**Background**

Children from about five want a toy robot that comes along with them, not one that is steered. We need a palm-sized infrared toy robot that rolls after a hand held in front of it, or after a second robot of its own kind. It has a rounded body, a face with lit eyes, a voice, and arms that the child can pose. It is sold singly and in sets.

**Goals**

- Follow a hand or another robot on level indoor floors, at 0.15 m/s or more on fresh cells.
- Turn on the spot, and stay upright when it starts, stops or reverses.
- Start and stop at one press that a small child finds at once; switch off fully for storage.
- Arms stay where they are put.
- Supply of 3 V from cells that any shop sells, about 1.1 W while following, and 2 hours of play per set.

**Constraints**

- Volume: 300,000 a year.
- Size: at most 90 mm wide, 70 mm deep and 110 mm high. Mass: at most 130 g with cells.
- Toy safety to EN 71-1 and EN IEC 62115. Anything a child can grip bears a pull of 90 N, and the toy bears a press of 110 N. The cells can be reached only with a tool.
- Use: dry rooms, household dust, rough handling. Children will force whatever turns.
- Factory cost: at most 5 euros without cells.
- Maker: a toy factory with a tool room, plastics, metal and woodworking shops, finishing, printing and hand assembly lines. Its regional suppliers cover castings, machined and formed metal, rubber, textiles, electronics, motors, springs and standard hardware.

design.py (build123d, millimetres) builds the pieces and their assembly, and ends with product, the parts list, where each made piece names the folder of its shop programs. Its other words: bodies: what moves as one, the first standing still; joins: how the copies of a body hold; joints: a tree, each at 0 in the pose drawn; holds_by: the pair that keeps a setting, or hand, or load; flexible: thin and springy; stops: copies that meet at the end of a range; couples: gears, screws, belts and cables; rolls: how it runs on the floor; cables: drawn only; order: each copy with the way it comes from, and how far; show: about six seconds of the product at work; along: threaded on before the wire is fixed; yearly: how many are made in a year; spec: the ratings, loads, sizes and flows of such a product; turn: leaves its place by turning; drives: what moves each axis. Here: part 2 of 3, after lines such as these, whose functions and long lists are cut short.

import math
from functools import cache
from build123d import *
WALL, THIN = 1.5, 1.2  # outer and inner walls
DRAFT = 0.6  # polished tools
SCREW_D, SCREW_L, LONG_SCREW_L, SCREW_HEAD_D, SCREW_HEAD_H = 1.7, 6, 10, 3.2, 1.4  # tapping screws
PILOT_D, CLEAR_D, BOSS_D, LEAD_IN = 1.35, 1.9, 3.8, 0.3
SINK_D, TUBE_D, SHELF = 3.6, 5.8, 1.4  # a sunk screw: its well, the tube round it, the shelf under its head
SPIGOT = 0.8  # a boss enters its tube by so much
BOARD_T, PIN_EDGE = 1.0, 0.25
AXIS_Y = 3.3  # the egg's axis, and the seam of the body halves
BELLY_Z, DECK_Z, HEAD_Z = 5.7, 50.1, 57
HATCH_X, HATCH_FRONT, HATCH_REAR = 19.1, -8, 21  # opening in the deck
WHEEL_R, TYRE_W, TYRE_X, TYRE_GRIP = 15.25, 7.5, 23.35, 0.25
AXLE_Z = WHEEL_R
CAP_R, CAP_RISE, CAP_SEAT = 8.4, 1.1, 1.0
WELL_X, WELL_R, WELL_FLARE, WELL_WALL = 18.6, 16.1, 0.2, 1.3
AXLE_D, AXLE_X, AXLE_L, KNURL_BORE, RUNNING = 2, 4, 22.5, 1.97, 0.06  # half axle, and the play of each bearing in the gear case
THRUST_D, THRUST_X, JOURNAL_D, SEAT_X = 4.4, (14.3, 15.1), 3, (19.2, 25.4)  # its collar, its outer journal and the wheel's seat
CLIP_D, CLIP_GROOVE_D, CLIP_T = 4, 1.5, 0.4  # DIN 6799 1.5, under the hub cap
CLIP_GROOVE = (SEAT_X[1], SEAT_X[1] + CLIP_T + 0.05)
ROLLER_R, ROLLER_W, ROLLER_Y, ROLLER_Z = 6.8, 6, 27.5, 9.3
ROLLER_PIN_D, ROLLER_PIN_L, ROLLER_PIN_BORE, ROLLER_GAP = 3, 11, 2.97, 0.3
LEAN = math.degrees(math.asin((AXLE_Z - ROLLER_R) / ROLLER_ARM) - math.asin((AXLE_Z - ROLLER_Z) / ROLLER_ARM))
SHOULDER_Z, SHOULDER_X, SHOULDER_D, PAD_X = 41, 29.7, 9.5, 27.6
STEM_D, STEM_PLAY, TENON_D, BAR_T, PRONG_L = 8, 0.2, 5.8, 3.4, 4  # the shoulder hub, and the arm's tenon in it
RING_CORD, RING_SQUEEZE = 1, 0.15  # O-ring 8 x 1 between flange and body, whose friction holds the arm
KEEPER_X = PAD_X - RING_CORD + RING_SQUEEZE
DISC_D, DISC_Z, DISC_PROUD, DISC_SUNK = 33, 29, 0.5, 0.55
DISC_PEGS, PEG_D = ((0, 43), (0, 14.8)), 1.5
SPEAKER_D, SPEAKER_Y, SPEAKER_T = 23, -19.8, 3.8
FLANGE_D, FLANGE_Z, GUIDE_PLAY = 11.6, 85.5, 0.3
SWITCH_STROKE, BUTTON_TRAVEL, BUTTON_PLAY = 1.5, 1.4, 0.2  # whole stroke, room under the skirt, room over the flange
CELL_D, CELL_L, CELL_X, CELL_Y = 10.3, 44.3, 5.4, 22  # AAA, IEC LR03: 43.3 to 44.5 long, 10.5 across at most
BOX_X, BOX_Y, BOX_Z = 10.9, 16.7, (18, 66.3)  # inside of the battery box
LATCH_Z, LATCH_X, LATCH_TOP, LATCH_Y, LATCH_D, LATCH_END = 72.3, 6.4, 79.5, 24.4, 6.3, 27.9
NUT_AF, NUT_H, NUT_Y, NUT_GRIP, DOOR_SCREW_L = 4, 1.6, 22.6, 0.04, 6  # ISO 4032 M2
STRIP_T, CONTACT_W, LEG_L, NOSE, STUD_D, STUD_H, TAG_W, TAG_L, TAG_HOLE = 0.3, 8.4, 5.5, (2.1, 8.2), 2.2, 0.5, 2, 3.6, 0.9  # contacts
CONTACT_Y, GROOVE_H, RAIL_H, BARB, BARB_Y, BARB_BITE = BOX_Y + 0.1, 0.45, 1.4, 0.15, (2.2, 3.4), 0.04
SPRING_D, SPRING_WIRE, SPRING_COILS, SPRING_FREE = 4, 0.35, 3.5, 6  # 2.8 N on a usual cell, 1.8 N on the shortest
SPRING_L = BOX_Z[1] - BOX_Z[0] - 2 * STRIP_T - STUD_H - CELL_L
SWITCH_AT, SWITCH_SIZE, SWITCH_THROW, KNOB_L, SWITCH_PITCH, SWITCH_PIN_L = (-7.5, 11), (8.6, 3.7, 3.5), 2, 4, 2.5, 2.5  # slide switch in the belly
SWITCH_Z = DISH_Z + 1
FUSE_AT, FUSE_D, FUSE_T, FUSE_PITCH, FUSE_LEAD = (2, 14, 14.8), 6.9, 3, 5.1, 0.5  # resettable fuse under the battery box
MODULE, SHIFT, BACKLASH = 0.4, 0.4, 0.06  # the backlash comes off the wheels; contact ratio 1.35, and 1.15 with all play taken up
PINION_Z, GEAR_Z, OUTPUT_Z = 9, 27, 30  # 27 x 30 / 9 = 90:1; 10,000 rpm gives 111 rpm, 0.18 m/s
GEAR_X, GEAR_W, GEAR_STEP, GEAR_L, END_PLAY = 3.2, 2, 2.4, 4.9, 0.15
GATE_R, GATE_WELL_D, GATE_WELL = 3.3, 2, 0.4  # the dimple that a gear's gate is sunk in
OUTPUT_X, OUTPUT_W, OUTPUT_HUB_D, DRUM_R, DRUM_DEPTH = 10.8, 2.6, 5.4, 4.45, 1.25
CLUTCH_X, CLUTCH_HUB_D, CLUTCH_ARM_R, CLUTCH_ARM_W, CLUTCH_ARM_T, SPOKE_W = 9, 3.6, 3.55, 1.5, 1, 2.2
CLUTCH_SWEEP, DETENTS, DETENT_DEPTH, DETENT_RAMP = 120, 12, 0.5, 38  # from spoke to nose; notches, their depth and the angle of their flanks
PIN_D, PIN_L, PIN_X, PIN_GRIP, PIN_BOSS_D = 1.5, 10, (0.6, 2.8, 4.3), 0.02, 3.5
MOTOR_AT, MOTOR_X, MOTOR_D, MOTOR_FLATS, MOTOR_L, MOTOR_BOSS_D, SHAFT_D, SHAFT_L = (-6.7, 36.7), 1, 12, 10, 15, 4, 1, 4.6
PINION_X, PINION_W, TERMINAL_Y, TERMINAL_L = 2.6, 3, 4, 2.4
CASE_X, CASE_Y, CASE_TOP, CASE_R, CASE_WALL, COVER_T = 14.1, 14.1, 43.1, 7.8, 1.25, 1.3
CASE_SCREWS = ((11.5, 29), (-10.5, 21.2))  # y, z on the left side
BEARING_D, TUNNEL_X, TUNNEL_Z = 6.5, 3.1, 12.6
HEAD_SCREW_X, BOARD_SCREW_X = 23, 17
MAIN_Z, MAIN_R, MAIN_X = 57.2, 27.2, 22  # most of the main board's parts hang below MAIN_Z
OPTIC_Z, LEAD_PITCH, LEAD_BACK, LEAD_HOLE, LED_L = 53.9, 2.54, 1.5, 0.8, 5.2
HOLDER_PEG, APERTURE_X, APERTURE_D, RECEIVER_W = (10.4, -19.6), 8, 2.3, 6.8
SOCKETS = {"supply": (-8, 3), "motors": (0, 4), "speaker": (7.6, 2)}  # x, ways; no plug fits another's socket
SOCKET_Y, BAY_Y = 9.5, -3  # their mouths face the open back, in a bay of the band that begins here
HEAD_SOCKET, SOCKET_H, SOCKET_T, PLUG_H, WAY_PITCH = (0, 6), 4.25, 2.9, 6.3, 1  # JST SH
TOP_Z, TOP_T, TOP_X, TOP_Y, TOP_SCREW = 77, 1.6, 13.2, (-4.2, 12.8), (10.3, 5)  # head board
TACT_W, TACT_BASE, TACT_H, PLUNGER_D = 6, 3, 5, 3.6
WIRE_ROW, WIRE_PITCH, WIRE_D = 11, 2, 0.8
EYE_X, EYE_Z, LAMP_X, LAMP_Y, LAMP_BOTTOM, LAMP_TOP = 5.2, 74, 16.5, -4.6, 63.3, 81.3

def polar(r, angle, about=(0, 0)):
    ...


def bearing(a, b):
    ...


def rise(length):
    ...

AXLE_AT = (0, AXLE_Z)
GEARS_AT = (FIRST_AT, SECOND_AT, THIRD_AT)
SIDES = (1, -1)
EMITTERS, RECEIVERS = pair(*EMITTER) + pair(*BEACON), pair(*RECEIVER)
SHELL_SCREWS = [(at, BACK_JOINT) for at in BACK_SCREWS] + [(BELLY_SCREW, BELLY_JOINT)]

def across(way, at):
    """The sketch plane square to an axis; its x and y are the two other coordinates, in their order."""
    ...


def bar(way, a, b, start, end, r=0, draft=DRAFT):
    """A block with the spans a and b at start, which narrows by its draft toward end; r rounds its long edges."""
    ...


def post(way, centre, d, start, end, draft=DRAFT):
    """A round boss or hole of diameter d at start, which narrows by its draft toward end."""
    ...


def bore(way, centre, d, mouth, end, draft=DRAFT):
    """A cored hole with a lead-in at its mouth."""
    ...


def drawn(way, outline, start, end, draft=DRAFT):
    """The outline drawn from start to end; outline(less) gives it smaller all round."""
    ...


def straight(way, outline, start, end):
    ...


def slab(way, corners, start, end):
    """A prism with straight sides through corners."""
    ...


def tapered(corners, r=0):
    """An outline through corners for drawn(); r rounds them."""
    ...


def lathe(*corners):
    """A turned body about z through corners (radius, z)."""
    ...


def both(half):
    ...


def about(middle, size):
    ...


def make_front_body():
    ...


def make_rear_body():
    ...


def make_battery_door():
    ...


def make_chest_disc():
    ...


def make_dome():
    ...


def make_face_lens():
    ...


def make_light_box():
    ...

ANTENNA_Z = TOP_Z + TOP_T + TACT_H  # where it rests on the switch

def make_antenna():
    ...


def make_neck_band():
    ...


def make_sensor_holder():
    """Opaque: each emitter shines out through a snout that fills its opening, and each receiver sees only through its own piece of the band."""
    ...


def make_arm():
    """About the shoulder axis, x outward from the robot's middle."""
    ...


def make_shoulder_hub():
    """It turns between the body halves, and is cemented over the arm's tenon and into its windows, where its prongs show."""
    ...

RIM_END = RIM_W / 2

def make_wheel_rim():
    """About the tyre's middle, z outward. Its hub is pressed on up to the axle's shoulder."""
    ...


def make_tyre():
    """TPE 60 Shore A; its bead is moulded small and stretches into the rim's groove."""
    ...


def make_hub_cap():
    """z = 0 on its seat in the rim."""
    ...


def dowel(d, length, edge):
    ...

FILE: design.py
def axle_profile(grooved=True):
    """Radius and z of the half axle, from its inner end."""
    r, collar, journal, end = AXLE_D / 2, THRUST_D / 2, JOURNAL_D / 2, AXLE_X + AXLE_L
    groove = [(r, CLIP_GROOVE[0]), *[(CLIP_GROOVE_D / 2, x) for x in CLIP_GROOVE], (r, CLIP_GROOVE[1])]
    corners = [(0, AXLE_X), (r - PIN_EDGE, AXLE_X), (r, AXLE_X + PIN_EDGE), (r, THRUST_X[0]), (collar, THRUST_X[0]), (collar, THRUST_X[1]), (journal, THRUST_X[1]),
               (journal, SEAT_X[0] - 0.1), (journal - 0.1, SEAT_X[0]), (r, SEAT_X[0]), *groove * grooved, (r, end - PIN_EDGE), (r - PIN_EDGE, end), (0, end)]
    return [(radius, x - AXLE_X) for radius, x in corners]


def make_half_axle():  # straight knurls, 2.1 over the crests, under the clutch hub and the rim are drawn smooth
    """Its collar keeps it in the gear case, and a clip in its groove keeps the wheel on."""
    return lathe(*axle_profile())


def make_roller_pin():  # the straight knurl in the left lug is drawn smooth
    return dowel(ROLLER_PIN_D, ROLLER_PIN_L, PIN_EDGE)


def make_roller():
    half, bore = ROLLER_W / 2, ROLLER_PIN_D / 2 + 0.1
    with BuildPart() as roller:
        with BuildSketch(Plane.XZ):
            with BuildLine():
                tread = CenterArc((ROLLER_R - half, 0), half, -90, 180)
                Polyline(tread @ 1, (bore + 0.3, half), (bore, half - 0.3), (bore, 0.3 - half), (bore + 0.3, -half), tread @ 0)
            make_face()
            # Cored from both faces to a web in the middle
            for k in SIDES:
                Polygon(*[(r, k * z) for r, z in ((bore + 1.1, 0.9), (bore + 2.1, 0.9), (bore + 2.25, half + 0.1), (bore + 1.0, half + 0.1))][::k], align=None, mode=Mode.SUBTRACT)
        revolve(axis=Axis.Z)
    return roller.part


# ================================================================ gears
def tip_radius(teeth):
    return MODULE * (teeth / 2 + (0.92 + SHIFT if teeth == PINION_Z else 1 - SHIFT))


@cache
def toothed(teeth):
    """Involute teeth of 20 degrees, one of them on +x; pinions are shifted out and wheels in."""
    shift, angle = SHIFT if teeth == PINION_Z else -SHIFT, math.radians(20)
    pitch = MODULE * teeth / 2
    base, root, tip = pitch * math.cos(angle), pitch + MODULE * (shift - 1.25), tip_radius(teeth)
    thick = MODULE * (math.pi / 2 + 2 * shift * math.tan(angle)) - (0 if teeth == PINION_Z else BACKLASH)
    involute = lambda a: math.tan(a) - a
    half = lambda r: math.degrees(thick / 2 / pitch + involute(angle) - involute(math.acos(min(base / r, 1))))
    low = max(base, root + 0.12)
    with BuildSketch() as gear:
        with BuildLine():
            for k in range(teeth):
                at, step = 360 * k / teeth, 360 / teeth
                for way in SIDES:
                    ThreePointArc(*[polar(r, at + way * half(r)) for r in (low, (low + tip) / 2, tip)])
                    Line(polar(low, at + way * half(low)), polar(root, at + way * half(low)))
                CenterArc((0, 0), tip, at - half(tip), 2 * half(tip))
                CenterArc((0, 0), root, at + half(low), step - 2 * half(low))
        make_face()
    return gear.sketch


def make_pinion():
    with BuildPart() as pinion:
        with BuildSketch():
            add(toothed(PINION_Z))
            Circle(SHAFT_D / 2 - 0.01, mode=Mode.SUBTRACT)
        extrude(amount=PINION_W)
    return pinion.part


def make_compound_gear():
    with BuildPart() as gear:
        for teeth, width in ((GEAR_Z, GEAR_W), (PINION_Z, GEAR_L)):
            with BuildSketch():
                add(toothed(teeth))
            extrude(amount=width)
        Hole((PIN_D + RUNNING) / 2)
        add(post("z", (GATE_R, 0), GATE_WELL_D, 0, GATE_WELL, 30), mode=Mode.SUBTRACT)
    return gear.part


def detent(angle, z, radii, less=0):
    """A radial ridge that rises from z: a nose of the clutch hub, or the notch that takes it."""
    top, crest = z + DETENT_DEPTH - less, 0.08
    foot = crest + (DETENT_DEPTH + 0.1) / math.tan(math.radians(DETENT_RAMP))
    return Rot(0, 0, angle) * slab("x", ((-foot, top - DETENT_DEPTH - 0.1), (foot, top - DETENT_DEPTH - 0.1), (crest, top), (-crest, top)), *radii)


def make_output_gear():
    """It turns on the clutch hub, between that hub's noses and the axle's collar."""
    with BuildPart() as gear:
        with BuildSketch():
            add(toothed(OUTPUT_Z))
        extrude(amount=OUTPUT_W)
        add(post("z", (0, 0), OUTPUT_HUB_D, OUTPUT_W, THRUST_X[0] - 0.02 - OUTPUT_X))
        # Clutch drum, with notches in its floor
        add(post("z", (0, 0), 2 * DRUM_R, DRUM_DEPTH, 0, -DRAFT), mode=Mode.SUBTRACT)
        add([detent(360 * k / DETENTS, DRUM_DEPTH, about(CLUTCH_ARM_R, CLUTCH_ARM_W + 0.1)) for k in range(DETENTS)], mode=Mode.SUBTRACT)
        add(post("z", (0, 0), CLUTCH_HUB_D + RUNNING, 0, 5, 0), mode=Mode.SUBTRACT)
    return gear.part


ARM_FACE = OUTPUT_X + DRUM_DEPTH - 0.05 - CLUTCH_X  # of the clutch hub's arms, toward the notches
GATE_FLAT = CLUTCH_ARM_R + 0.35


def make_clutch_hub():
    """Two spring arms bend along the axis, square to the drive, so friction can't draw their noses in.
    Greased, they click over at 13 mN m either way, and at 18 when dry."""
    sweep, back = CLUTCH_SWEEP + 12, ARM_FACE - CLUTCH_ARM_T
    with BuildPart() as hub:
        with BuildSketch(across("z", back)) as arms:
            SlotArc(Edge.make_circle(CLUTCH_ARM_R, start_angle=-sweep, end_angle=sweep), CLUTCH_ARM_W)
            Rectangle(CLUTCH_ARM_R, SPOKE_W, align=(Align.MIN, Align.CENTER))
            fillet([arms.vertices().sort_by_distance((CLUTCH_ARM_R - CLUTCH_ARM_W / 2, k * SPOKE_W / 2, 0))[0] for k in SIDES], 0.35)
            with Locations((GATE_FLAT, 0)):
                Rectangle(2, 2 * DRUM_R, align=(Align.MIN, Align.CENTER), mode=Mode.SUBTRACT)
        extrude(amount=CLUTCH_ARM_T)
        add([detent(k * CLUTCH_SWEEP, ARM_FACE + 0.05, about(CLUTCH_ARM_R, CLUTCH_ARM_W - 0.3), 0.01) for k in SIDES])
        Cylinder(CLUTCH_HUB_D / 2, THRUST_X[0] - CLUTCH_X, align=(Align.CENTER, Align.CENTER, Align.MIN))
        add(bore("z", (0, 0), KNURL_BORE, THRUST_X[0] - CLUTCH_X, 0, 0), mode=Mode.SUBTRACT)
    return hub.part


# ================================================================ gear case
def case_outline(less=0):
    """y, z: square round the motors, round under the output gears."""
    knee, shoulder = -33.3, 22.5
    with BuildSketch() as shape:
        with BuildLine():
            foot = CenterArc(AXLE_AT, CASE_R, -180 - knee, 180 + 2 * knee)
            Polyline(foot @ 1, (CASE_Y, shoulder), (CASE_Y, CASE_TOP), (-CASE_Y, CASE_TOP), (-CASE_Y, shoulder), foot @ 0)
        make_face()
        fillet(shape.vertices().filter_by(lambda v: v.Y > AXLE_Z), 3.5)
        if less:
            offset(amount=-less, kind=Kind.INTERSECTION)
    return shape.sketch


def motor_outline(less=0):
    with BuildSketch() as shape:
        Circle(MOTOR_D / 2 - less)
        Rectangle(2 * MOTOR_D, MOTOR_FLATS - 2 * less, mode=Mode.INTERSECT)
    return shape.sketch


def motor_pocket(more=0):
    """For the left motor, which lies across the web with its tail to the right."""
    return drawn("x", lambda less: Pos(*MOTOR_AT) * motor_outline(less - 0.06 - more), MOTOR_X + more, -CASE_X - 20 * bool(more) - 1, -DRAFT)


def belly_tunnel(end=0):
    return bar("z", both(TUNNEL_X), both(CASE_Y + 1), TUNNEL_Z, end, draft=-DRAFT)


def gear_sweep(k, start, end):
    """The room that the big wheel of gear k turns in; k = 3 is the output gear."""
    return post("x", (*GEARS_AT, AXLE_AT)[k], 2 * tip_radius(GEAR_Z if k < 3 else OUTPUT_Z) + 0.4, start, end, 0)


HALF_TURN = Rot(0, 0, 180)  # the right train is the left one turned half round


def make_gear_frame():
    web = THIN / 2
    with BuildPart() as left:
        add(drawn("x", case_outline, 0, CASE_X))
        add(drawn("x", lambda less: case_outline(CASE_WALL - 0.15 + less), CASE_X, web), mode=Mode.SUBTRACT)
        add(bar("x", both(CASE_Y), (0, TUNNEL_Z + THIN + 0.05), 0, TUNNEL_X + THIN) & drawn("x", lambda less: case_outline(0.5), 0, CASE_X, 0))
        # Floor of the left motor's pocket, and sleeve of the right motor
        for way, end in ((1, MOTOR_X + THIN), (-1, 10)):
            add(bar("x", (way * 0.55, -way * (CASE_Y - 0.5)), (MOTOR_AT[1] - MOTOR_FLATS / 2 - 1.3, CASE_TOP - 0.5), 0, end, 3))
        for k, at in enumerate(GEARS_AT):
            face = GEAR_X + k * GEAR_STEP
            boss = post("x", at, PIN_BOSS_D, face - END_PLAY, 0, -DRAFT)
            add(boss - gear_sweep(k - 1, face - GEAR_STEP - 0.3, face) if k else boss)
            add(bore("x", at, PIN_D - PIN_GRIP, face - END_PLAY, PIN_X[k], 0), mode=Mode.SUBTRACT)
        add(post("x", AXLE_AT, 3.9, CLUTCH_X - END_PLAY, 0, -DRAFT))
        for y, z in CASE_SCREWS:
            add(post("x", (y, z), BOSS_D, CASE_X, 0, -DRAFT))
            add(bore("x", (y, z), PILOT_D, CASE_X, CASE_X - 9), mode=Mode.SUBTRACT)
        add(bore("x", AXLE_AT, AXLE_D + RUNNING + 2 * rise(CLUTCH_X - AXLE_X), CLUTCH_X - END_PLAY, AXLE_X - 0.5), mode=Mode.SUBTRACT)
    with BuildPart() as frame:
        add([left.part, HALF_TURN * left.part])
        for turn in (Location(), HALF_TURN):
            add(turn * motor_pocket(), mode=Mode.SUBTRACT)
            add(turn * post("x", MOTOR_AT, MOTOR_BOSS_D + 0.04, 0, MOTOR_X + 2, 0), mode=Mode.SUBTRACT)
        # Ledge in front of the power switch and over it
        front, top = SWITCH_AT[1] - SWITCH_SIZE[1] / 2 - 0.1, SWITCH_Z + SWITCH_SIZE[2] + 0.1
        ledge = ((front - 2.8, top - 1.7), (front, top - 1.7), (front, top), (SWITCH_AT[1] - 0.5, top), (SWITCH_AT[1] - 0.5, top + 1.7), (front - 0.6, top + 1.7))
        add(drawn("x", tapered(ledge), 0, SWITCH_AT[0] - SWITCH_SIZE[0] / 2))
        add(belly_tunnel(), mode=Mode.SUBTRACT)
    return frame.part


def make_gear_cover():
    outside = CASE_X + COVER_T
    with BuildPart() as cover:
        add(straight("x", case_outline(rise(CASE_X)), CASE_X, outside))
        chamfer(cover.faces().sort_by(Axis.X)[-1].edges(), 0.4)
        # Pilots that enter the frame's wall, above the motor and on both flanks
        inner = CASE_WALL - 0.1
        add(bar("x", (-11, -2), (CASE_TOP - inner - THIN, CASE_TOP - inner), CASE_X + 0.5, CASE_X - 1.2, draft=0))
        for hand in SIDES:
            add(bar("x", (hand * (CASE_Y - inner), hand * (CASE_Y - inner - THIN)), (23.9, 26.1), CASE_X + 0.5, CASE_X - 1.2, draft=0))
        for k, at in enumerate(GEARS_AT):
            face = GEAR_X + k * GEAR_STEP + GEAR_L + END_PLAY
            add(post("x", at, PIN_BOSS_D, face, CASE_X + 0.5, -DRAFT) - [gear_sweep(k + 1, 0, face + 0.3), gear_sweep(3, 0, CASE_X)])
            add(bore("x", at, PIN_D + 0.03, face, PIN_X[k] + PIN_L + 0.2, 0), mode=Mode.SUBTRACT)
        # Outer bearing of the half axle, and the rib that centres the case between the wheel wells
        add(bar("x", both(THIN / 2), about(AXLE_Z, BEARING_D + 4), outside - 0.5, WELL_X - WELL_WALL - 0.2))
        add(post("x", AXLE_AT, BEARING_D, WELL_X + 0.4, outside - 0.5, -DRAFT))
        add(post("x", AXLE_AT, BEARING_D + 2, outside + 0.9, outside - 0.5, -DRAFT))
        add(post("x", AXLE_AT, OUTPUT_HUB_D + 0.6, CASE_X - 1, THRUST_X[0] + 0.3), mode=Mode.SUBTRACT)
        add(post("x", AXLE_AT, THRUST_D + 0.5, CASE_X, THRUST_X[1] + END_PLAY), mode=Mode.SUBTRACT)
        add(bore("x", AXLE_AT, JOURNAL_D + RUNNING + 2 * rise(SEAT_X[0] - THRUST_X[1]), THRUST_X[1] + END_PLAY, WELL_X + 1), mode=Mode.SUBTRACT)
        # Screw holes, and the window for the other motor's terminals
        with BuildSketch(across("x", outside)):
            with Locations(*CASE_SCREWS):
                Circle(CLEAR_D / 2)
            with Locations((-MOTOR_AT[0], MOTOR_AT[1])):
                RectangleRounded(2 * TERMINAL_Y + 2.2, 4.8, 1.5)
        extrude(amount=-COVER_T, mode=Mode.SUBTRACT)
    return cover.part


# ================================================================ battery contacts
def contact_flank(centres):
    """The right edge of a plate, from its front: lead-in, barb and the leg in the groove."""
    edge = max(centres) + CONTACT_W / 2 + BARB_BITE - BARB
    return [(edge - LEAD_IN, 0), (edge, LEAD_IN), (edge, BARB_Y[0]), (edge + BARB, BARB_Y[1] - BARB), (edge + BARB, BARB_Y[1]), (edge, BARB_Y[1] + BARB), (edge, LEG_L)]


def contact(centres):
    """A plate with a tag, and an embossed stud for each cell, which takes its plus pole or centres its spring."""
    half = contact_flank(centres) + [(max(centres) + NOSE[0], NOSE[1])]
    with BuildPart() as plate:
        with BuildSketch():
            Polygon(*half, *[(-x, y) for x, y in half[::-1]], align=None)
            with Locations((0, 0.5 - TAG_L / 2)):
                RectangleRounded(TAG_W, TAG_L + 1, 0.4)
            with Locations((0, 1 - TAG_L)):
                Circle(TAG_HOLE / 2, mode=Mode.SUBTRACT)
        extrude(amount=STRIP_T)
        for x in centres:
            for z, mode in ((STRIP_T, Mode.ADD), (0, Mode.SUBTRACT)):
                add(post("z", (x, CELL_Y - CONTACT_Y), STUD_D + 2 * STUD_H, z, z + STUD_H, 45), mode=mode)
    return plate.part


def make_cell_contact():
    return contact([0])


def make_bridge_contact():
    return contact(both(CELL_X))


def make_cell_spring():
    """The coils' envelope at the fitted length."""
    r = SPRING_D / 2
    return lathe((r - SPRING_WIRE, 0), (r, 0), (r, SPRING_L), (r - SPRING_WIRE, SPRING_L))


# ================================================================ boards
def lead_holes(x, y, aim):
    return [polar(k * LEAD_PITCH / 2, aim, polar(LEAD_BACK, aim + 90, (x, y))) for k in SIDES]


def main_outline():
    with BuildSketch() as plan:
        with Locations((0, AXIS_Y)):
            Circle(MAIN_R)
        with Locations((0, -8)):
            Rectangle(2 * MAIN_X, 2 * (HATCH_REAR - 1.5 + 8), mode=Mode.INTERSECT)
        with Locations((0, SOCKET_Y + 0.8 + 10)):
            RectangleRounded(2 * BOX_X + 3.8, 20, 1, mode=Mode.SUBTRACT)
        with Locations(*[(hand * HEAD_SCREW_X, AXIS_Y) for hand in SIDES]):
            Circle(TUBE_D / 2 + 0.3, mode=Mode.SUBTRACT)
    return plan.sketch


def make_main_board():
    with BuildPart() as board:
        with BuildSketch():
            add(main_outline())
            with Locations(*[(hand * BOARD_SCREW_X, AXIS_Y) for hand in SIDES]):
                Circle(CLEAR_D / 2, mode=Mode.SUBTRACT)
            with Locations(*[(hand * HOLDER_PEG[0], HOLDER_PEG[1]) for hand in SIDES]):
                Circle(PEG_D / 2, mode=Mode.SUBTRACT)
            with Locations(*[at for emitter in EMITTERS for at in lead_holes(*emitter)]):
                Circle(LEAD_HOLE / 2, mode=Mode.SUBTRACT)
        extrude(amount=BOARD_T)
    return board.part


EYE_LEAD_Y = LAMP_Y + 1 + LEAD_BACK
WIRE_HOLES = [((k - 1.5) * WIRE_PITCH, WIRE_ROW) for k in range(4)]


def top_outline():
    with BuildSketch() as plan, Locations((0, sum(TOP_Y) / 2)):
        RectangleRounded(2 * TOP_X, TOP_Y[1] - TOP_Y[0], 3)
    return plan.sketch


def make_head_board():
    with BuildPart() as board:
        with BuildSketch():
            add(top_outline())
            with Locations(*[(hand * TOP_SCREW[0], TOP_SCREW[1]) for hand in SIDES]):
                Circle(CLEAR_D / 2, mode=Mode.SUBTRACT)
            with Locations(*WIRE_HOLES, *[(hand * EYE_X + k * LEAD_PITCH / 2, EYE_LEAD_Y) for hand in SIDES for k in SIDES]):
                Circle(LEAD_HOLE / 2, mode=Mode.SUBTRACT)
        extrude(amount=TOP_T)
    return board.part


# ================================================================ bought parts
def make_motor():
    """N20 can; z = 0 at its front face."""
    with BuildPart() as can:
        with BuildSketch():
            add(motor_outline())
        extrude(amount=-MOTOR_L)
        add(post("z", (0, 0), MOTOR_BOSS_D, 0.7, -MOTOR_L - 0.8, 0))
        with BuildSketch(across("z", -MOTOR_L)), Locations(*[(k * TERMINAL_Y, 0) for k in SIDES]):
            Rectangle(0.3, 1.5)
        extrude(amount=-TERMINAL_L)
        add([post("z", (0, 0), SHAFT_D + 0.04, 1, 0.2 - MOTOR_L, 0), post("z", (0, 0), 7.6, -1.4, -11.6, 0)], mode=Mode.SUBTRACT)
    return can.part


def make_rotor():
    with BuildPart() as rotor:
        add([post("z", (0, 0), SHAFT_D, SHAFT_L, 0.4 - MOTOR_L, 0), post("z", (0, 0), 7.2, -1.5, -11.5, 0)])
    return rotor.part


def pan_head(d, height):
    with BuildPart() as head:
        Cylinder(d / 2, height, align=(Align.CENTER, Align.CENTER, Align.MIN))
        fillet(head.edges().sort_by(Axis.Z)[-1], height / 2)
        with BuildSketch(across("z", height)):
            Rectangle(0.55 * d, 0.12 * d)
            Rectangle(0.12 * d, 0.55 * d)
        extrude(amount=-0.6 * height, mode=Mode.SUBTRACT)
    return head.part


def tapping_screw(length):
    with BuildPart() as screw:
        add(pan_head(SCREW_HEAD_D, SCREW_HEAD_H))
        add(lathe((0, -length), (0.15, -length), (SCREW_D / 2, 1.36 - length), (SCREW_D / 2, 0), (0, 0)))
    return screw.part


def make_tapping_screw():
    return tapping_screw(SCREW_L)


def make_long_screw():
    return tapping_screw(LONG_SCREW_L)


def make_wheel_clip():
    """It opens toward +x."""
    with BuildPart() as clip:
        with BuildSketch():
            Circle(CLIP_D / 2)
            Circle(CLIP_GROOVE_D / 2, mode=Mode.SUBTRACT)
            Polygon((0, -0.64), (0.5, -0.64), (CLIP_D / 2, -0.9), (CLIP_D / 2, 0.9), (0.5, 0.64), (0, 0.64), align=None, mode=Mode.SUBTRACT)
        extrude(amount=CLIP_T)
    return clip.part


def make_door_screw():
    with BuildPart() as screw:
        add(pan_head(4, 1.6))
        add(lathe((0, -DOOR_SCREW_L), (0.75, -DOOR_SCREW_L), (1, 0.25 - DOOR_SCREW_L), (1, 0), (0, 0)))
    return screw.part


def make_door_nut():
    with BuildPart() as nut:
        with BuildSketch():
            RegularPolygon(NUT_AF / 2, 6, major_radius=False)
            Circle(1, mode=Mode.SUBTRACT)
        extrude(amount=NUT_H)
    return nut.part


def make_screw_keeper():
    return lathe((0.97, 0), (2, 0), (2, 0.4), (0.97, 0.4))


def make_friction_ring():
    with BuildPart() as ring:
        Torus((STEM_D + RING_CORD) / 2, RING_CORD / 2)
    return ring.part


def make_gear_pin():
    return dowel(PIN_D, PIN_L, PIN_D / 10)


def make_cell():
    r = CELL_D / 2
    return lathe((0, 0), (r - 0.4, 0), (r, 0.5), (r, CELL_L - 1.7), (r - 0.4, CELL_L - 1.2), (1.85, CELL_L - 1.2), (1.85, CELL_L), (0, CELL_L))


def make_speaker():
    r = SPEAKER_D / 2
    with BuildPart() as speaker:
        add(lathe((0, 0.6), (4, 1.2), (r - 1.3, 0.4), (r - 1.3, 0), (r, 0), (r, 1.6), (r - 2, 1.6), (6, 2.6), (6, SPEAKER_T), (0, SPEAKER_T)))
        with BuildSketch(across("z", 1.5)), Locations(*[(k * 2, -r + 2.3) for k in SIDES]):
            Rectangle(2, 2)
        extrude(amount=1)
    return speaker.part


def lamp(lead, flange):
    """A 3 mm diode that shines along +z from its base, with its leads bent toward +y."""
    with BuildPart() as diode:
        add(post("z", (0, 0), 3, 0, LED_L - 1.5, 0))
        with Locations((0, 0, LED_L - 1.5)):
            Sphere(1.5)
        if flange:
            add(post("z", (0, 0), 3.8, 0, 1, 0))
        for k in SIDES:
            span = about(k * LEAD_PITCH / 2, 0.5)
            add([bar("z", span, both(0.25), 0.1, -LEAD_BACK, draft=0), bar("y", span, about(-LEAD_BACK, 0.5), -0.25, lead, draft=0)])
    return diode.part


def make_emitter():
    return lamp(MAIN_Z + BOARD_T + 0.7 - OPTIC_Z, False)


def make_eye_led():
    return lamp(TOP_Z + TOP_T + 0.7 - EYE_Z, True)


def make_receiver():
    """Side-looking, surface-mounted; it looks along -y."""
    with BuildPart() as receiver:
        Box(RECEIVER_W, 2.2, 3.2, align=(Align.CENTER, Align.CENTER, Align.MIN))
        with Locations(*[(k * 1.6, -0.9, 1.7) for k in SIDES]):
            Sphere(1.2)
    return receiver.part


def make_tact_switch():
    with BuildPart() as switch:
        Box(TACT_W, TACT_W, TACT_BASE, align=(Align.CENTER, Align.CENTER, Align.MIN))
        add([post("z", (0, 0), PLUNGER_D + 0.1, 1, TACT_H, 0), post("z", (0, 0), PLUNGER_D + 0.8, 0.4, TACT_BASE - 0.4, 0)], mode=Mode.SUBTRACT)
    return switch.part


def make_tact_plunger():
    r, foot = PLUNGER_D / 2, 0.4 + SWITCH_STROKE
    return lathe((0, foot), (r + 0.35, foot), (r + 0.35, TACT_BASE - 0.4), (r, TACT_BASE - 0.4), (r, TACT_H), (0, TACT_H))


def make_slide_switch():
    """z = 0 at the face that its knob comes out of."""
    length, width, height = SWITCH_SIZE
    with BuildPart() as switch:
        Box(length, width, height, align=(Align.CENTER, Align.CENTER, Align.MIN))
        add([bar("z", both(0.8 + SWITCH_THROW / 2), both(0.8), 0, 0.4, draft=0), bar("z", both(2 + SWITCH_THROW / 2), both(1.3), 0.4, 1.7, draft=0)], mode=Mode.SUBTRACT)
        with BuildSketch(across("z", height)), GridLocations(SWITCH_PITCH, 0, 3, 1):
            Rectangle(0.6, 0.3)
        extrude(amount=SWITCH_PIN_L)
    return switch.part


def make_switch_knob():
    with BuildPart() as knob:
        add([bar("z", both(0.75), both(0.75), -KNOB_L, 0.5, draft=0), bar("z", both(2), both(1.25), 0.45, 1.65, draft=0)])
    return knob.part


def make_fuse():
    """A disc whose leads are formed to lie on the switch's nearest pin and under the plus contact's tag."""
    (x, y, z), pin, tag = FUSE_AT, SWITCH_AT[0] + SWITCH_PITCH + 0.3 + FUSE_LEAD / 2, BOX_Z[0] - FUSE_LEAD / 2
    near, far, bend = y - FUSE_PITCH / 2, y + FUSE_PITCH / 2, CONTACT_Y - TAG_L + 1.6
    leads = [[(x, near, z), (pin, near, z), (pin, SWITCH_AT[1], z), (pin, SWITCH_AT[1], z + 1)],
             [(x, far, z), (-CELL_X, far, z), (-CELL_X, bend, z), (-CELL_X, bend, tag), (-CELL_X, CONTACT_Y - TAG_L + 0.3, tag)]]
    with BuildPart() as fuse:
        add(post("z", (x, y), FUSE_D, *about(z, FUSE_T), 0))
        fillet(fuse.edges().filter_by(GeomType.CIRCLE), 0.8)
        for lead in leads:
            for a, b in zip(lead, lead[1:]):
                with Locations((Vector(a) + Vector(b)) / 2):
                    Box(*[abs(u - v) + FUSE_LEAD for u, v in zip(a, b)])
    return fuse.part


def plug_nose(ways, more=0):
    """The keyed end of a JST SH plug."""
    with BuildSketch() as shape:
        Rectangle(ways * WAY_PITCH + 0.9 + 2 * more, 1.7 + 2 * more)
        with Locations((0.3, 0.9)):
            Rectangle(0.6 + 2 * more, 0.5 + 2 * more)
    return shape.sketch


def socket(ways):
    with BuildPart() as housing:
        Box(ways * WAY_PITCH + 2, SOCKET_T, SOCKET_H, align=(Align.CENTER, Align.CENTER, Align.MIN))
        add(straight("z", plug_nose(ways, -0.01), 1.3, SOCKET_H), mode=Mode.SUBTRACT)
    return housing.part


def plug(ways):
    with BuildPart() as housing:
        add(straight("z", plug_nose(ways), 1.3, SOCKET_H))
        add(bar("z", both(ways * WAY_PITCH / 2 + 1.3), both(1.4), SOCKET_H, PLUG_H, draft=0))
    return housing.part


def make_socket():
    return socket(SOCKETS["speaker"][1])


def make_plug():
    return plug(SOCKETS["speaker"][1])


def make_supply_socket():
    return socket(SOCKETS["supply"][1])

def make_supply_plug():
    return plug(SOCKETS["supply"][1])


def make_motor_socket():
    return socket(SOCKETS["motors"][1])


def make_motor_plug():
    return plug(SOCKETS["motors"][1])


def make_head_socket():
    return socket(4)


def make_head_plug():
    return plug(4)


# ================================================================ assembly
POSE = Pos(0, 0, AXLE_Z) * Rot(-LEAN, 0, 0) * Pos(0, 0, -AXLE_Z)
TRAINS = (POSE, POSE * HALF_TURN)  # left, right


def along_x(x, at, turn=0):
    """A round piece of the left train, its z outward, turned from +y toward +z."""
    return Plane.YZ.offset(x).location * Pos(*at) * Rot(0, 0, turn)


def facing(origin, way, x=(1, 0, 0)):
    return POSE * Plane(origin, x_dir=x, z_dir=way).location


def mesh_turns():
    """The turn of pinion and gears at which each has a tooth in a gap of the next; the output gear stands at 0."""
    turns, wheel, teeth = [0], AXLE_AT, OUTPUT_Z
    for at in (*GEARS_AT[::-1], MOTOR_AT):
        line = bearing(wheel, at)
        turns.append(line + 180 + 180 / PINION_Z + (line - turns[-1]) * teeth / PINION_Z)
        wheel, teeth = at, GEAR_Z
    return turns[:0:-1]


PINION_TURN, *GEAR_TURNS = mesh_turns()
UP, DOWN, AHEAD, BACK = (0, 0, 1), (0, 0, -1), (0, -1, 0), (0, 1, 0)
UNDER_MAIN = {name: facing((x, SOCKET_Y - SOCKET_H, MAIN_Z - SOCKET_T / 2), BACK) for name, (x, _) in SOCKETS.items()}
OVER_MAIN = facing((*HEAD_SOCKET, MAIN_Z + BOARD_T), UP)
SWITCH_PLACE = facing((*SWITCH_AT, SWITCH_Z), UP)

if __name__ == "__main__":
    screw, gear, pin, arm, emitter = make_tapping_screw(), make_compound_gear(), make_gear_pin(), make_arm(), make_emitter()
    cover, motor, rotor, pinion, output, clutch = make_gear_cover(), make_motor(), make_rotor(), make_pinion(), make_output_gear(), make_clutch_hub()
    axle, rim, tyre, cap, cell, cell_contact = make_half_axle(), make_wheel_rim(), make_tyre(), make_hub_cap(), make_cell(), make_cell_contact()
    assembly = Compound(children=[
        POSE * make_front_body(),  # Front body-1
        POSE * make_rear_body(),  # Rear body-1
        POSE * make_battery_door(),  # Battery door-1
        POSE * make_chest_disc(),  # Chest disc-1
        POSE * make_dome(),  # Dome-1
        POSE * make_face_lens(),  # Face lens-1
        POSE * make_light_box(),  # Light box-1
        POSE * make_neck_band(),  # Neck band-1
        POSE * make_sensor_holder(),  # Sensor holder-1
        facing((0, AXIS_Y, ANTENNA_Z), UP) * make_antenna(),  # Antenna-1
        *[facing((0, AXIS_Y, SHOULDER_Z), UP, (hand, 0, 0)) * arm for hand in SIDES],  # Arm
        *[facing((0, AXIS_Y, SHOULDER_Z), UP, (hand, 0, 0)) * make_shoulder_hub() for hand in SIDES],  # Shoulder hub
        *[POSE * along_x(hand * (PAD_X + KEEPER_X) / 2, (AXIS_Y, SHOULDER_Z)) * make_friction_ring() for hand in SIDES],  # Friction ring
        POSE * make_gear_frame(),  # Gear frame-1
        *[train * cover for train in TRAINS],  # Gear cover
        *[train * along_x(MOTOR_X, MOTOR_AT) * motor for train in TRAINS],  # Motor
        *[train * along_x(MOTOR_X, MOTOR_AT) * rotor for train in TRAINS],  # Rotor
        *[train * along_x(PINION_X, MOTOR_AT, PINION_TURN) * pinion for train in TRAINS],  # Pinion
        *[train * along_x(GEAR_X + k * GEAR_STEP, GEARS_AT[k], GEAR_TURNS[k]) * gear for train in TRAINS for k in range(3)],  # Compound gear
        *[train * along_x(x, at) * pin for train in TRAINS for x, at in zip(PIN_X, GEARS_AT)],  # Gear pin
        *[train * along_x(OUTPUT_X, AXLE_AT) * output for train in TRAINS],  # Output gear
        *[train * along_x(CLUTCH_X, AXLE_AT) * clutch for train in TRAINS],  # Clutch hub
        *[train * along_x(AXLE_X, AXLE_AT) * axle for train in TRAINS],  # Half axle
        *[train * along_x(TYRE_X, AXLE_AT) * rim for train in TRAINS],  # Wheel rim
        *[train * along_x(TYRE_X, AXLE_AT) * tyre for train in TRAINS],  # Tyre
        *[train * along_x(SEAT_X[1] + 0.02, AXLE_AT) * make_wheel_clip() for train in TRAINS],  # Wheel clip
        *[train * along_x(TYRE_X + RIM_END - CAP_SEAT, AXLE_AT) * cap for train in TRAINS],  # Hub cap
        POSE * along_x(0, (ROLLER_Y, ROLLER_Z)) * make_roller(),  # Roller-1
        POSE * along_x(-ROLLER_PIN_L / 2, (ROLLER_Y, ROLLER_Z)) * make_roller_pin(),  # Roller pin-1
        facing((0, 0, MAIN_Z + BOARD_T), DOWN, (-1, 0, 0)) * make_main_board(),  # Main board-1
        facing((0, 0, TOP_Z), UP) * make_head_board(),  # Head board-1
        *[facing((x, y, OPTIC_Z), (*polar(1, aim - 90), 0), (*polar(1, aim), 0)) * emitter for x, y, aim in EMITTERS],  # Emitter
        *[facing((x, y, MAIN_Z), DOWN, (*polar(-1, aim), 0)) * make_receiver() for x, y, aim in RECEIVERS],  # Receiver
        *[facing((hand * EYE_X, LAMP_Y + 1, EYE_Z), AHEAD) * make_eye_led() for hand in SIDES],  # Eye LED
        facing((0, AXIS_Y, TOP_Z + TOP_T), UP) * make_tact_switch(),  # Tact switch-1
        facing((0, AXIS_Y, TOP_Z + TOP_T), UP) * make_tact_plunger(),  # Tact plunger-1
        UNDER_MAIN["speaker"] * make_socket(),  # Socket-1
        UNDER_MAIN["speaker"] * make_plug(),  # Plug-1
        UNDER_MAIN["supply"] * make_supply_socket(),  # Supply socket-1
        UNDER_MAIN["supply"] * make_supply_plug(),  # Supply plug-1
        UNDER_MAIN["motors"] * make_motor_socket(),  # Motor socket-1
        UNDER_MAIN["motors"] * make_motor_plug(),  # Motor plug-1
        OVER_MAIN * make_head_socket(),  # Head socket-1
        OVER_MAIN * make_head_plug(),  # Head plug-1
        facing((0, SPEAKER_Y, DISC_Z), BACK) * make_speaker(),  # Speaker-1
        SWITCH_PLACE * make_slide_switch(),  # Slide switch-1
        SWITCH_PLACE * Pos(-SWITCH_THROW / 2, 0, 0) * make_switch_knob(),  # Switch knob-1
        POSE * make_fuse(),  # Fuse-1
        *[facing((hand * CELL_X, CONTACT_Y, BOX_Z[0]), UP) * cell_contact for hand in SIDES],  # Cell contact
        facing((0, CONTACT_Y, BOX_Z[1]), DOWN, (-1, 0, 0)) * make_bridge_contact(),  # Bridge contact-1
        *[facing((up * CELL_X, CELL_Y, wall + up * STRIP_T), (0, 0, up)) * make_cell_spring() for wall, up in zip(BOX_Z, SIDES)],  # Cell spring
        *[facing((up * CELL_X, CELL_Y, wall + up * (STRIP_T + SPRING_L)), (0, 0, up)) * cell for wall, up in zip(BOX_Z, SIDES)],  # Cell
        facing((0, NUT_Y - NUT_H, LATCH_Z), BACK, UP) * make_door_nut(),  # Door nut-1
        facing((0, LATCH_Y + SHELF, LATCH_Z), BACK) * make_door_screw(),  # Door screw-1
        facing((0, LATCH_Y - 0.45, LATCH_Z), BACK) * make_screw_keeper(),  # Screw keeper-1
        *[train * along_x(CASE_X + COVER_T, at) * screw for train in TRAINS for at in CASE_SCREWS],  # Screw
        *[facing((hand * TOP_SCREW[0], TOP_SCREW[1], TOP_Z - THIN), DOWN) * make_long_screw() for hand in SIDES],  # Long screw
        *[facing((hand * BOARD_SCREW_X, AXIS_Y, MAIN_Z + BOARD_T), UP) * screw for hand in SIDES],  # Screw
        *[facing((hand * HEAD_SCREW_X, AXIS_Y, HEAD_Z - SHELF), DOWN) * screw for hand in SIDES],  # Screw
        *[facing((x, y + SPIGOT + SHELF, z), BACK) * screw for (x, z), y in SHELL_SCREWS],  # Screw
    ])


def at(*point):
    """A place on the upright robot, as it leans on the floor."""
    return list((POSE * Pos(*point)).position)


def way(*direction):
    return list(Vector(*direction).rotate(Axis.X, -LEAN))


def wire(colour, *points):
    """30 AWG, through places on the upright robot."""
    ahead = [Vector(b) - Vector(a) for a, b in zip((points[0], *points), (*points[1:], points[-1]))]
    return {"d": WIRE_D, "finish": f"{colour} plastic", "through": [["body", at(*p), way(*d.normalized())] for p, d in zip(points, ahead)]}


# Each pair of leads lies in a loop over the gear case, so that its plug is mated from behind with the head in its seat and the back still off.
LOOPS = {"supply": ((-14, 9, 45), (-14.6, 2, 46), (-11, -1.2, 46.8), (-8, 3, 47.6)),
         "left motor": ((-8, -7, 44.6), (-2.5, -5, 45), (-1, 2.5, 46.6)),
         "right motor": ((9, 6, 44.4), (5, 1.4, 44.4), (1.2, 3.6, 46.4)),
         "speaker": ((4, -11, 45), (5.5, -5, 45), (10.5, -2, 46), (11.4, 2.6, 47), (8.2, 6, 48.4))}
HEAD_LOOP = ((4, 7.5, 68.6), (11, 8.6, 68.6), (14, 10, 70.8), (11, 11.2, 73), (4.5, 11.2, 73.2))


def into_plug(loop, k, name, place):
    """The last stretch of wire k (1 or -1) of a pair: round its loop, and round a half turn into a plug, so many ways beside its middle."""
    x, y, z, r = SOCKETS[name][0] + place * WAY_PITCH, SOCKET_Y - SOCKET_H + PLUG_H, MAIN_Z - SOCKET_T / 2, 3 * WIRE_D
    turn = [(x, *polar(r, angle, (y + 0.3, z - r))) for angle in (-115, -55, 0, 55)]
    return [(u, v, w + k * 0.45) for u, v, w in LOOPS[loop]] + turn + [(x, y + 0.5, z), (x, y, z)]


def motor_wire(name, hand, k):
    x, y = -hand * (MOTOR_L - MOTOR_X + TERMINAL_L - 0.4), hand * MOTOR_AT[0] + k * TERMINAL_Y
    return wire("orange" if k > 0 else "yellow", (x, y, MOTOR_AT[1] + 0.75), (x - hand * 0.3, y, CASE_TOP - 0.8), (x + hand * 2.6, y, CASE_TOP + 1.8),
                *into_plug(name, k, "motors", k / 2 - hand))


def head_wire(colour, k):
    """From way k of the head plug to hole k of the head board."""
    side, (x, y) = (k - 1.5) * WAY_PITCH, WIRE_HOLES[k]
    return wire(colour, *[(side, HEAD_SOCKET[1], MAIN_Z + BOARD_T + PLUG_H + up) for up in (0, 2)],
                *[(u + side, v - side, z) for u, v, z in HEAD_LOOP], (x, y, TOP_Z - 1.6), (x, y, TOP_Z))


def copies(name, *numbers):
    return [f"{name}-{n}" for n in numbers]


def moulded(folder, material, finish):
    return {"folder": folder, "material": material, "finish": finish}


def put(names, source, travel):
    return {"put": names if isinstance(names, list) else [names], "from": way(*source), "travel": travel}


BLUE, BLACK, WHITE = "#3f86e6 plastic", "black plastic", "white plastic"
MOTOR_UNIT = "brushed DC motor N20 3 V 10000 rpm 0.3 W, knurled shaft"
TACT_UNIT, SLIDE_UNIT = "long-travel tactile switch 6 x 6 x 5, rubber plunger, 12 V 50 mA, 3.5 N", "slide switch SPDT 8.6 x 3.7, 4 mm knob, 6 V 1 A"
HANDS = {"left": (1, 1), "right": (2, -1)}  # copy number, side
TAG_END = (CONTACT_Y + 1 - TAG_L, BOX_Z[0] + STRIP_T / 2)
SWITCH_PINS = SWITCH_Z + SWITCH_SIZE[2] + SWITCH_PIN_L - 0.2
PLUGS = {"Plug-1": "Socket-1", **{f"{name} plug-1": f"{name} socket-1" for name in ("Supply", "Motor")}}


def train_bodies(name, n):
    return {f"{name} wheel": [f"{piece}-{n}" for piece in ("Half axle", "Clutch hub", "Output gear", "Wheel rim", "Tyre", "Wheel clip", "Hub cap")],
            **{f"{name} gear {k}": [f"Compound gear-{3 * n - 3 + k}"] for k in (1, 2, 3)},
            f"{name} rotor": [f"Rotor-{n}", f"Pinion-{n}"], f"{name} arm": [f"Arm-{n}", f"Shoulder hub-{n}", f"Friction ring-{n}"]}


def hinge(name, x, y, z, **more):
    return {"name": name, "type": "hinge", "on": "body", "moves": name, "at": at(x, y, z), "axis": [1, 0, 0], **more}


def train_joints(name, n, hand):
    return [hinge(f"{name} wheel", hand * TYRE_X, *AXLE_AT),
            *[hinge(f"{name} gear {k + 1}", hand * (GEAR_X + k * GEAR_STEP + GEAR_L / 2), hand * y, z) for k, (y, z) in enumerate(GEARS_AT)],
            hinge(f"{name} rotor", hand * MOTOR_X, hand * MOTOR_AT[0], MOTOR_AT[1]),
            hinge(f"{name} arm", hand * PAD_X, AXIS_Y, SHOULDER_Z, holds_by=[f"Friction ring-{n}", "Front body-1"])]


def train_couples(name, n):
    joints = [f"{name} {part}" for part in ("wheel", "gear 3", "gear 2", "gear 1", "rotor")]
    gears = [f"Output gear-{n}", *copies("Compound gear", 3 * n, 3 * n - 1, 3 * n - 2), f"Pinion-{n}"]
    return [{"follows": joints[k + 1], "drive": joints[k], "ratio": -(GEAR_Z if k else OUTPUT_Z) / PINION_Z, "between": [gears[k + 1], gears[k]]} for k in range(4)]


def train_groups(name, n, hand):
    out = (hand, 0, 0)
    return [{"group": f"{name} axle", "steps": [{"put": [f"Clutch hub-{n}"]}, put(f"Output gear-{n}", out, 6), put(f"Half axle-{n}", out, 12)]},
            {"group": f"{name} wheel", "steps": [{"put": [f"Wheel rim-{n}"]}, put(f"Tyre-{n}", out, 10)]},
            {"group": f"{name} arm", "steps": [{"put": [f"Shoulder hub-{n}"]}, put(f"Friction ring-{n}", out, 9), put(f"Arm-{n}", out, 9)]}]


def train_steps(name, n, hand):
    out, gears = (hand, 0, 0), range(3 * n - 2, 3 * n + 1)
    return [put(f"Pinion-{n}", out, 14), put(copies("Gear pin", *gears), out, 16), *[put(f"Compound gear-{k}", out, 14) for k in gears], put(f"@{name} axle", out, 14),
            put(f"Gear cover-{n}", out, 20), put(copies("Screw", 2 * n - 1, 2 * n), out, 8), put(f"@{name} wheel", out, 10),
            {"put": [f"Wheel clip-{n}"], "path": [way(0, -3.2 * hand, 0), way(5 * hand, 0, 0)]}, put(f"Hub cap-{n}", out, 5)]


product = {
    "name": "Follow Me Droid, infrared toy robot",
    "yearly": 300000,
    "pieces": {
        "Front body": moulded("front_body", "ABS", BLUE),
        "Rear body": moulded("rear_body", "ABS", BLUE),
        "Battery door": moulded("battery_door", "ABS", BLUE),
        "Chest disc": moulded("chest_disc", "ABS", "#b4b7bb plastic"),
        "Dome": moulded("dome", "ABS", BLUE),
        "Face lens": moulded("face_lens", "PC", "#17171a translucent plastic"),
        "Light box": moulded("light_box", "ABS", WHITE),
        "Neck band": moulded("neck_band", "PC", "#1a1c26 translucent plastic"),
        "Sensor holder": moulded("sensor_holder", "ABS", BLACK),
        "Antenna": moulded("antenna", "ABS", BLACK),
        "Arm": moulded("arm", "ABS", BLACK),
        "Shoulder hub": moulded("shoulder_hub", "ABS", BLUE),
        "Gear frame": moulded("gear_frame", "ABS", "light grey plastic"),
        "Gear cover": moulded("gear_cover", "ABS", "light grey plastic"),
        "Pinion": moulded("pinion", "acetal (POM)", WHITE),
        "Compound gear": moulded("compound_gear", "acetal (POM)", WHITE),
        "Output gear": moulded("output_gear", "PA6", WHITE),
        "Clutch hub": moulded("clutch_hub", "acetal (POM)", WHITE),
        "Wheel rim": moulded("wheel_rim", "ABS", WHITE),
        "Tyre": moulded("tyre", "TPE", "black rubber"),
        "Hub cap": moulded("hub_cap", "ABS", BLUE),
        "Roller": moulded("roller", "acetal (POM)", BLACK),
        "Half axle": {"folder": "half_axle", "material": "bolt steel 23MnB4", "finish": "nickel"},
        "Roller pin": {"folder": "roller_pin", "material": "bolt steel 23MnB4", "finish": "blackened steel"},
        "Cell contact": {"folder": "cell_contact", "material": "steel DC01", "finish": "nickel"},
        "Bridge contact": {"folder": "bridge_contact", "material": "steel DC01", "finish": "nickel"},
        "Cell spring": {"folder": "cell_spring", "material": "spring steel", "finish": "nickel"},
        "Main board": {"folder": "main_board", "material": "FR4", "finish": "green plastic"},
        "Head board": {"folder": "head_board", "material": "FR4", "finish": "green plastic"},
        "Motor": {"bought": MOTOR_UNIT, "material": "steel", "finish": "zinc steel", "grams": 4},
        "Rotor": {"bought": MOTOR_UNIT, "material": "steel", "finish": "steel", "grams": 1.6},
        "Friction ring": {"bought": "O-ring 8 x 1 NBR 70", "material": "rubber", "finish": "black rubber", "grams": 0.03},
        "Gear pin": {"bought": "ISO2338 1.5x10"},
        "Wheel clip": {"bought": "DIN6799 1.5", "flexible": True},
        "Emitter": {"bought": "flangeless infrared LED 3 mm 940 nm 50 mA 0.06 W, formed leads", "material": "plastic", "finish": "dark grey plastic", "grams": 0.1},
        "Receiver": {"bought": "infrared receiver TSOP75338 38 kHz 2.5 to 5.5 V", "material": "plastic", "finish": BLACK, "grams": 0.1},
        "Eye LED": {"bought": "white LED 3 mm 3 V 20 mA 0.06 W, formed leads", "material": "plastic", "finish": "clear", "grams": 0.1},
        "Tact switch": {"bought": TACT_UNIT, "material": "plastic", "finish": "steel", "grams": 0.2},
        "Tact plunger": {"bought": TACT_UNIT, "material": "plastic", "finish": BLACK, "grams": 0.05},
        "Socket": {"bought": "JST SH socket SM02B-SRSS-TB 1 A", "material": "plastic", "finish": "ivory plastic", "grams": 0.05},
        "Plug": {"bought": "JST SH plug SHR-02V-S-B 1 A", "material": "plastic", "finish": WHITE, "grams": 0.05},
        "Supply socket": {"bought": "JST SH socket SM03B-SRSS-TB 1 A", "material": "plastic", "finish": "ivory plastic", "grams": 0.08},
        "Supply plug": {"bought": "JST SH plug SHR-03V-S-B 1 A", "material": "plastic", "finish": WHITE, "grams": 0.08},
        "Motor socket": {"bought": "JST SH socket SM04B-SRSS-TB 1 A", "material": "plastic", "finish": "ivory plastic", "grams": 0.1},
        "Motor plug": {"bought": "JST SH plug SHR-04V-S-B 1 A", "material": "plastic", "finish": WHITE, "grams": 0.1},
        "Head socket": {"bought": "JST SH socket BM04B-SRSS-TB 1 A", "material": "plastic", "finish": "ivory plastic", "grams": 0.1},
        "Head plug": {"bought": "JST SH plug SHR-04V-S-B 1 A", "material": "plastic", "finish": WHITE, "grams": 0.1},
        "Speaker": {"bought": "film-cone speaker 23 mm 8 ohm 0.25 W", "material": "steel", "finish": "zinc steel", "grams": 2.5},
        "Slide switch": {"bought": SLIDE_UNIT, "material": "steel", "finish": "steel", "grams": 0.3},
        "Switch knob": {"bought": SLIDE_UNIT, "material": "plastic", "finish": BLACK, "grams": 0.03},
        "Fuse": {"bought": "radial resettable fuse 6 V, holds 0.75 A, trips at 1.3 A, formed leads", "material": "plastic", "finish": "#d9a520 plastic", "grams": 0.3},
        "Cell": {"bought": "CELL AAA", "grams": 11.5},
        "Door nut": {"bought": "ISO4032 M2"},
        "Door screw": {"bought": "ISO7045 M2x6"},
        "Screw keeper": {"bought": "nylon retaining washer for M2", "material": "PA6", "finish": WHITE, "grams": 0.01, "flexible": True},
        "Screw": {"bought": "TAPPING 1.7x6"},
        "Long screw": {"bought": "TAPPING 1.7x10"},
    },
    "bodies": {
        "body": ["Front body-1"],
        **train_bodies("left", 1), **train_bodies("right", 2),
        "roller": ["Roller-1"], "power": ["Switch knob-1"],
        "button": ["Antenna-1", "Tact plunger-1"],  # the antenna can also lift off the plunger by its play
    },
    # The sensor holder lies on its pegs between board and band, and the power switch between the ribs of its seat and the gear frame.
    "joins": [
        ["Chest disc-1", "Front body-1", "glue"], ["Speaker-1", "Front body-1", "glue"], ["Face lens-1", "Dome-1", "glue"],
        ["Door nut-1", "Rear body-1", "press"], ["Roller pin-1", "Rear body-1", "press"],
        ["Antenna-1", "Tact plunger-1", "rests"],
        ["Screw keeper-1", "Door screw-1", "press"],  # its lip springs into the thread
        # Besides their barbs, the contacts are locked by their tags, which are bent over behind the wall; the tags are drawn straight
        *[[name, "Rear body-1", "press"] for name in ("Cell contact-1", "Cell contact-2", "Bridge contact-1")],
        ["Cell spring-1", "Cell contact-1", "solder"], ["Cell spring-2", "Bridge contact-1", "solder"],
        ["Fuse-1", "Cell contact-2", "solder"], ["Fuse-1", "Slide switch-1", "solder"],
        *[[name, "Gear frame-1", "press"] for name in copies("Gear pin", *range(1, 7))],
        *[[name, "Main board-1", "solder"] for name in copies("Emitter", 1, 2, 3, 4) + copies("Receiver", 1, 2) + [*PLUGS.values(), "Head socket-1"]],
        *[[name, "Head board-1", "solder"] for name in ("Eye LED-1", "Eye LED-2", "Tact switch-1")],
        *[[*mates, "press"] for mates in PLUGS.items()], ["Head plug-1", "Head socket-1", "press"],  # friction latches
        *[[f"{a}-{n}", f"{b}-{n}", how] for n in (1, 2) for a, b, how in (
            ("Pinion", "Rotor", "press"), ("Clutch hub", "Half axle", "press"), ("Wheel rim", "Half axle", "press"),
            ("Tyre", "Wheel rim", "snap"), ("Hub cap", "Wheel rim", "glue"), ("Shoulder hub", "Arm", "glue"))],
    ],
    "joints": [
        *[joint for name, (n, hand) in HANDS.items() for joint in train_joints(name, n, hand)],
        hinge("roller", 0, ROLLER_Y, ROLLER_Z),
        {"name": "button", "type": "slide", "on": "body", "moves": "button", "at": at(0, AXIS_Y, FLANGE_Z), "axis": way(*DOWN),
         "range": [0, BUTTON_TRAVEL], "holds_by": ["Tact plunger-1", "Tact switch-1"]},
        {"name": "power", "type": "slide", "on": "body", "moves": "power", "at": at(*SWITCH_AT, SWITCH_Z), "axis": [1, 0, 0],
         "range": [0, SWITCH_THROW], "holds_by": ["Switch knob-1", "Slide switch-1"]},
    ],
    "stops": [
        {"joint": "button", "at": 0, "between": ["Tact plunger-1", "Tact switch-1"]},
        {"joint": "button", "at": BUTTON_TRAVEL, "between": ["Antenna-1", "Head board-1"]},
        *[{"joint": "power", "at": end, "between": ["Switch knob-1", "Slide switch-1"]} for end in (0, SWITCH_THROW)],
    ],
    "couples": train_couples("left", 1) + train_couples("right", 2),
    # 0.1 mN m at 10,000 rpm x 90 x 0.66 gives 6 mN m at the wheel; the tyre skids at 5 and the greased clutch slips at 13, before the motor stalls at 20.
    "drives": [{"joint": f"{name} wheel", "by": [f"Motor-{n}", f"Rotor-{n}"], "rated": 0.006, "peak": 0.013, "speed": 660} for name, (n, _) in HANDS.items()],
    # With its cells the centre of mass lies 8.5 behind the axle and 39 high, so it stands to 12 degrees nose down; without them, to 6.
    # So it bears 2.1 m/s2 of braking. The controller ramps each wheel over 0.25 s between rest and full speed, 0.7 m/s2, in starting, stopping and reversing.
    "rolls": {"along": [0, -1, 0], "wheels": [["left wheel", "Tyre-1"], ["right wheel", "Tyre-2"], ["roller", "Roller-1"]]},
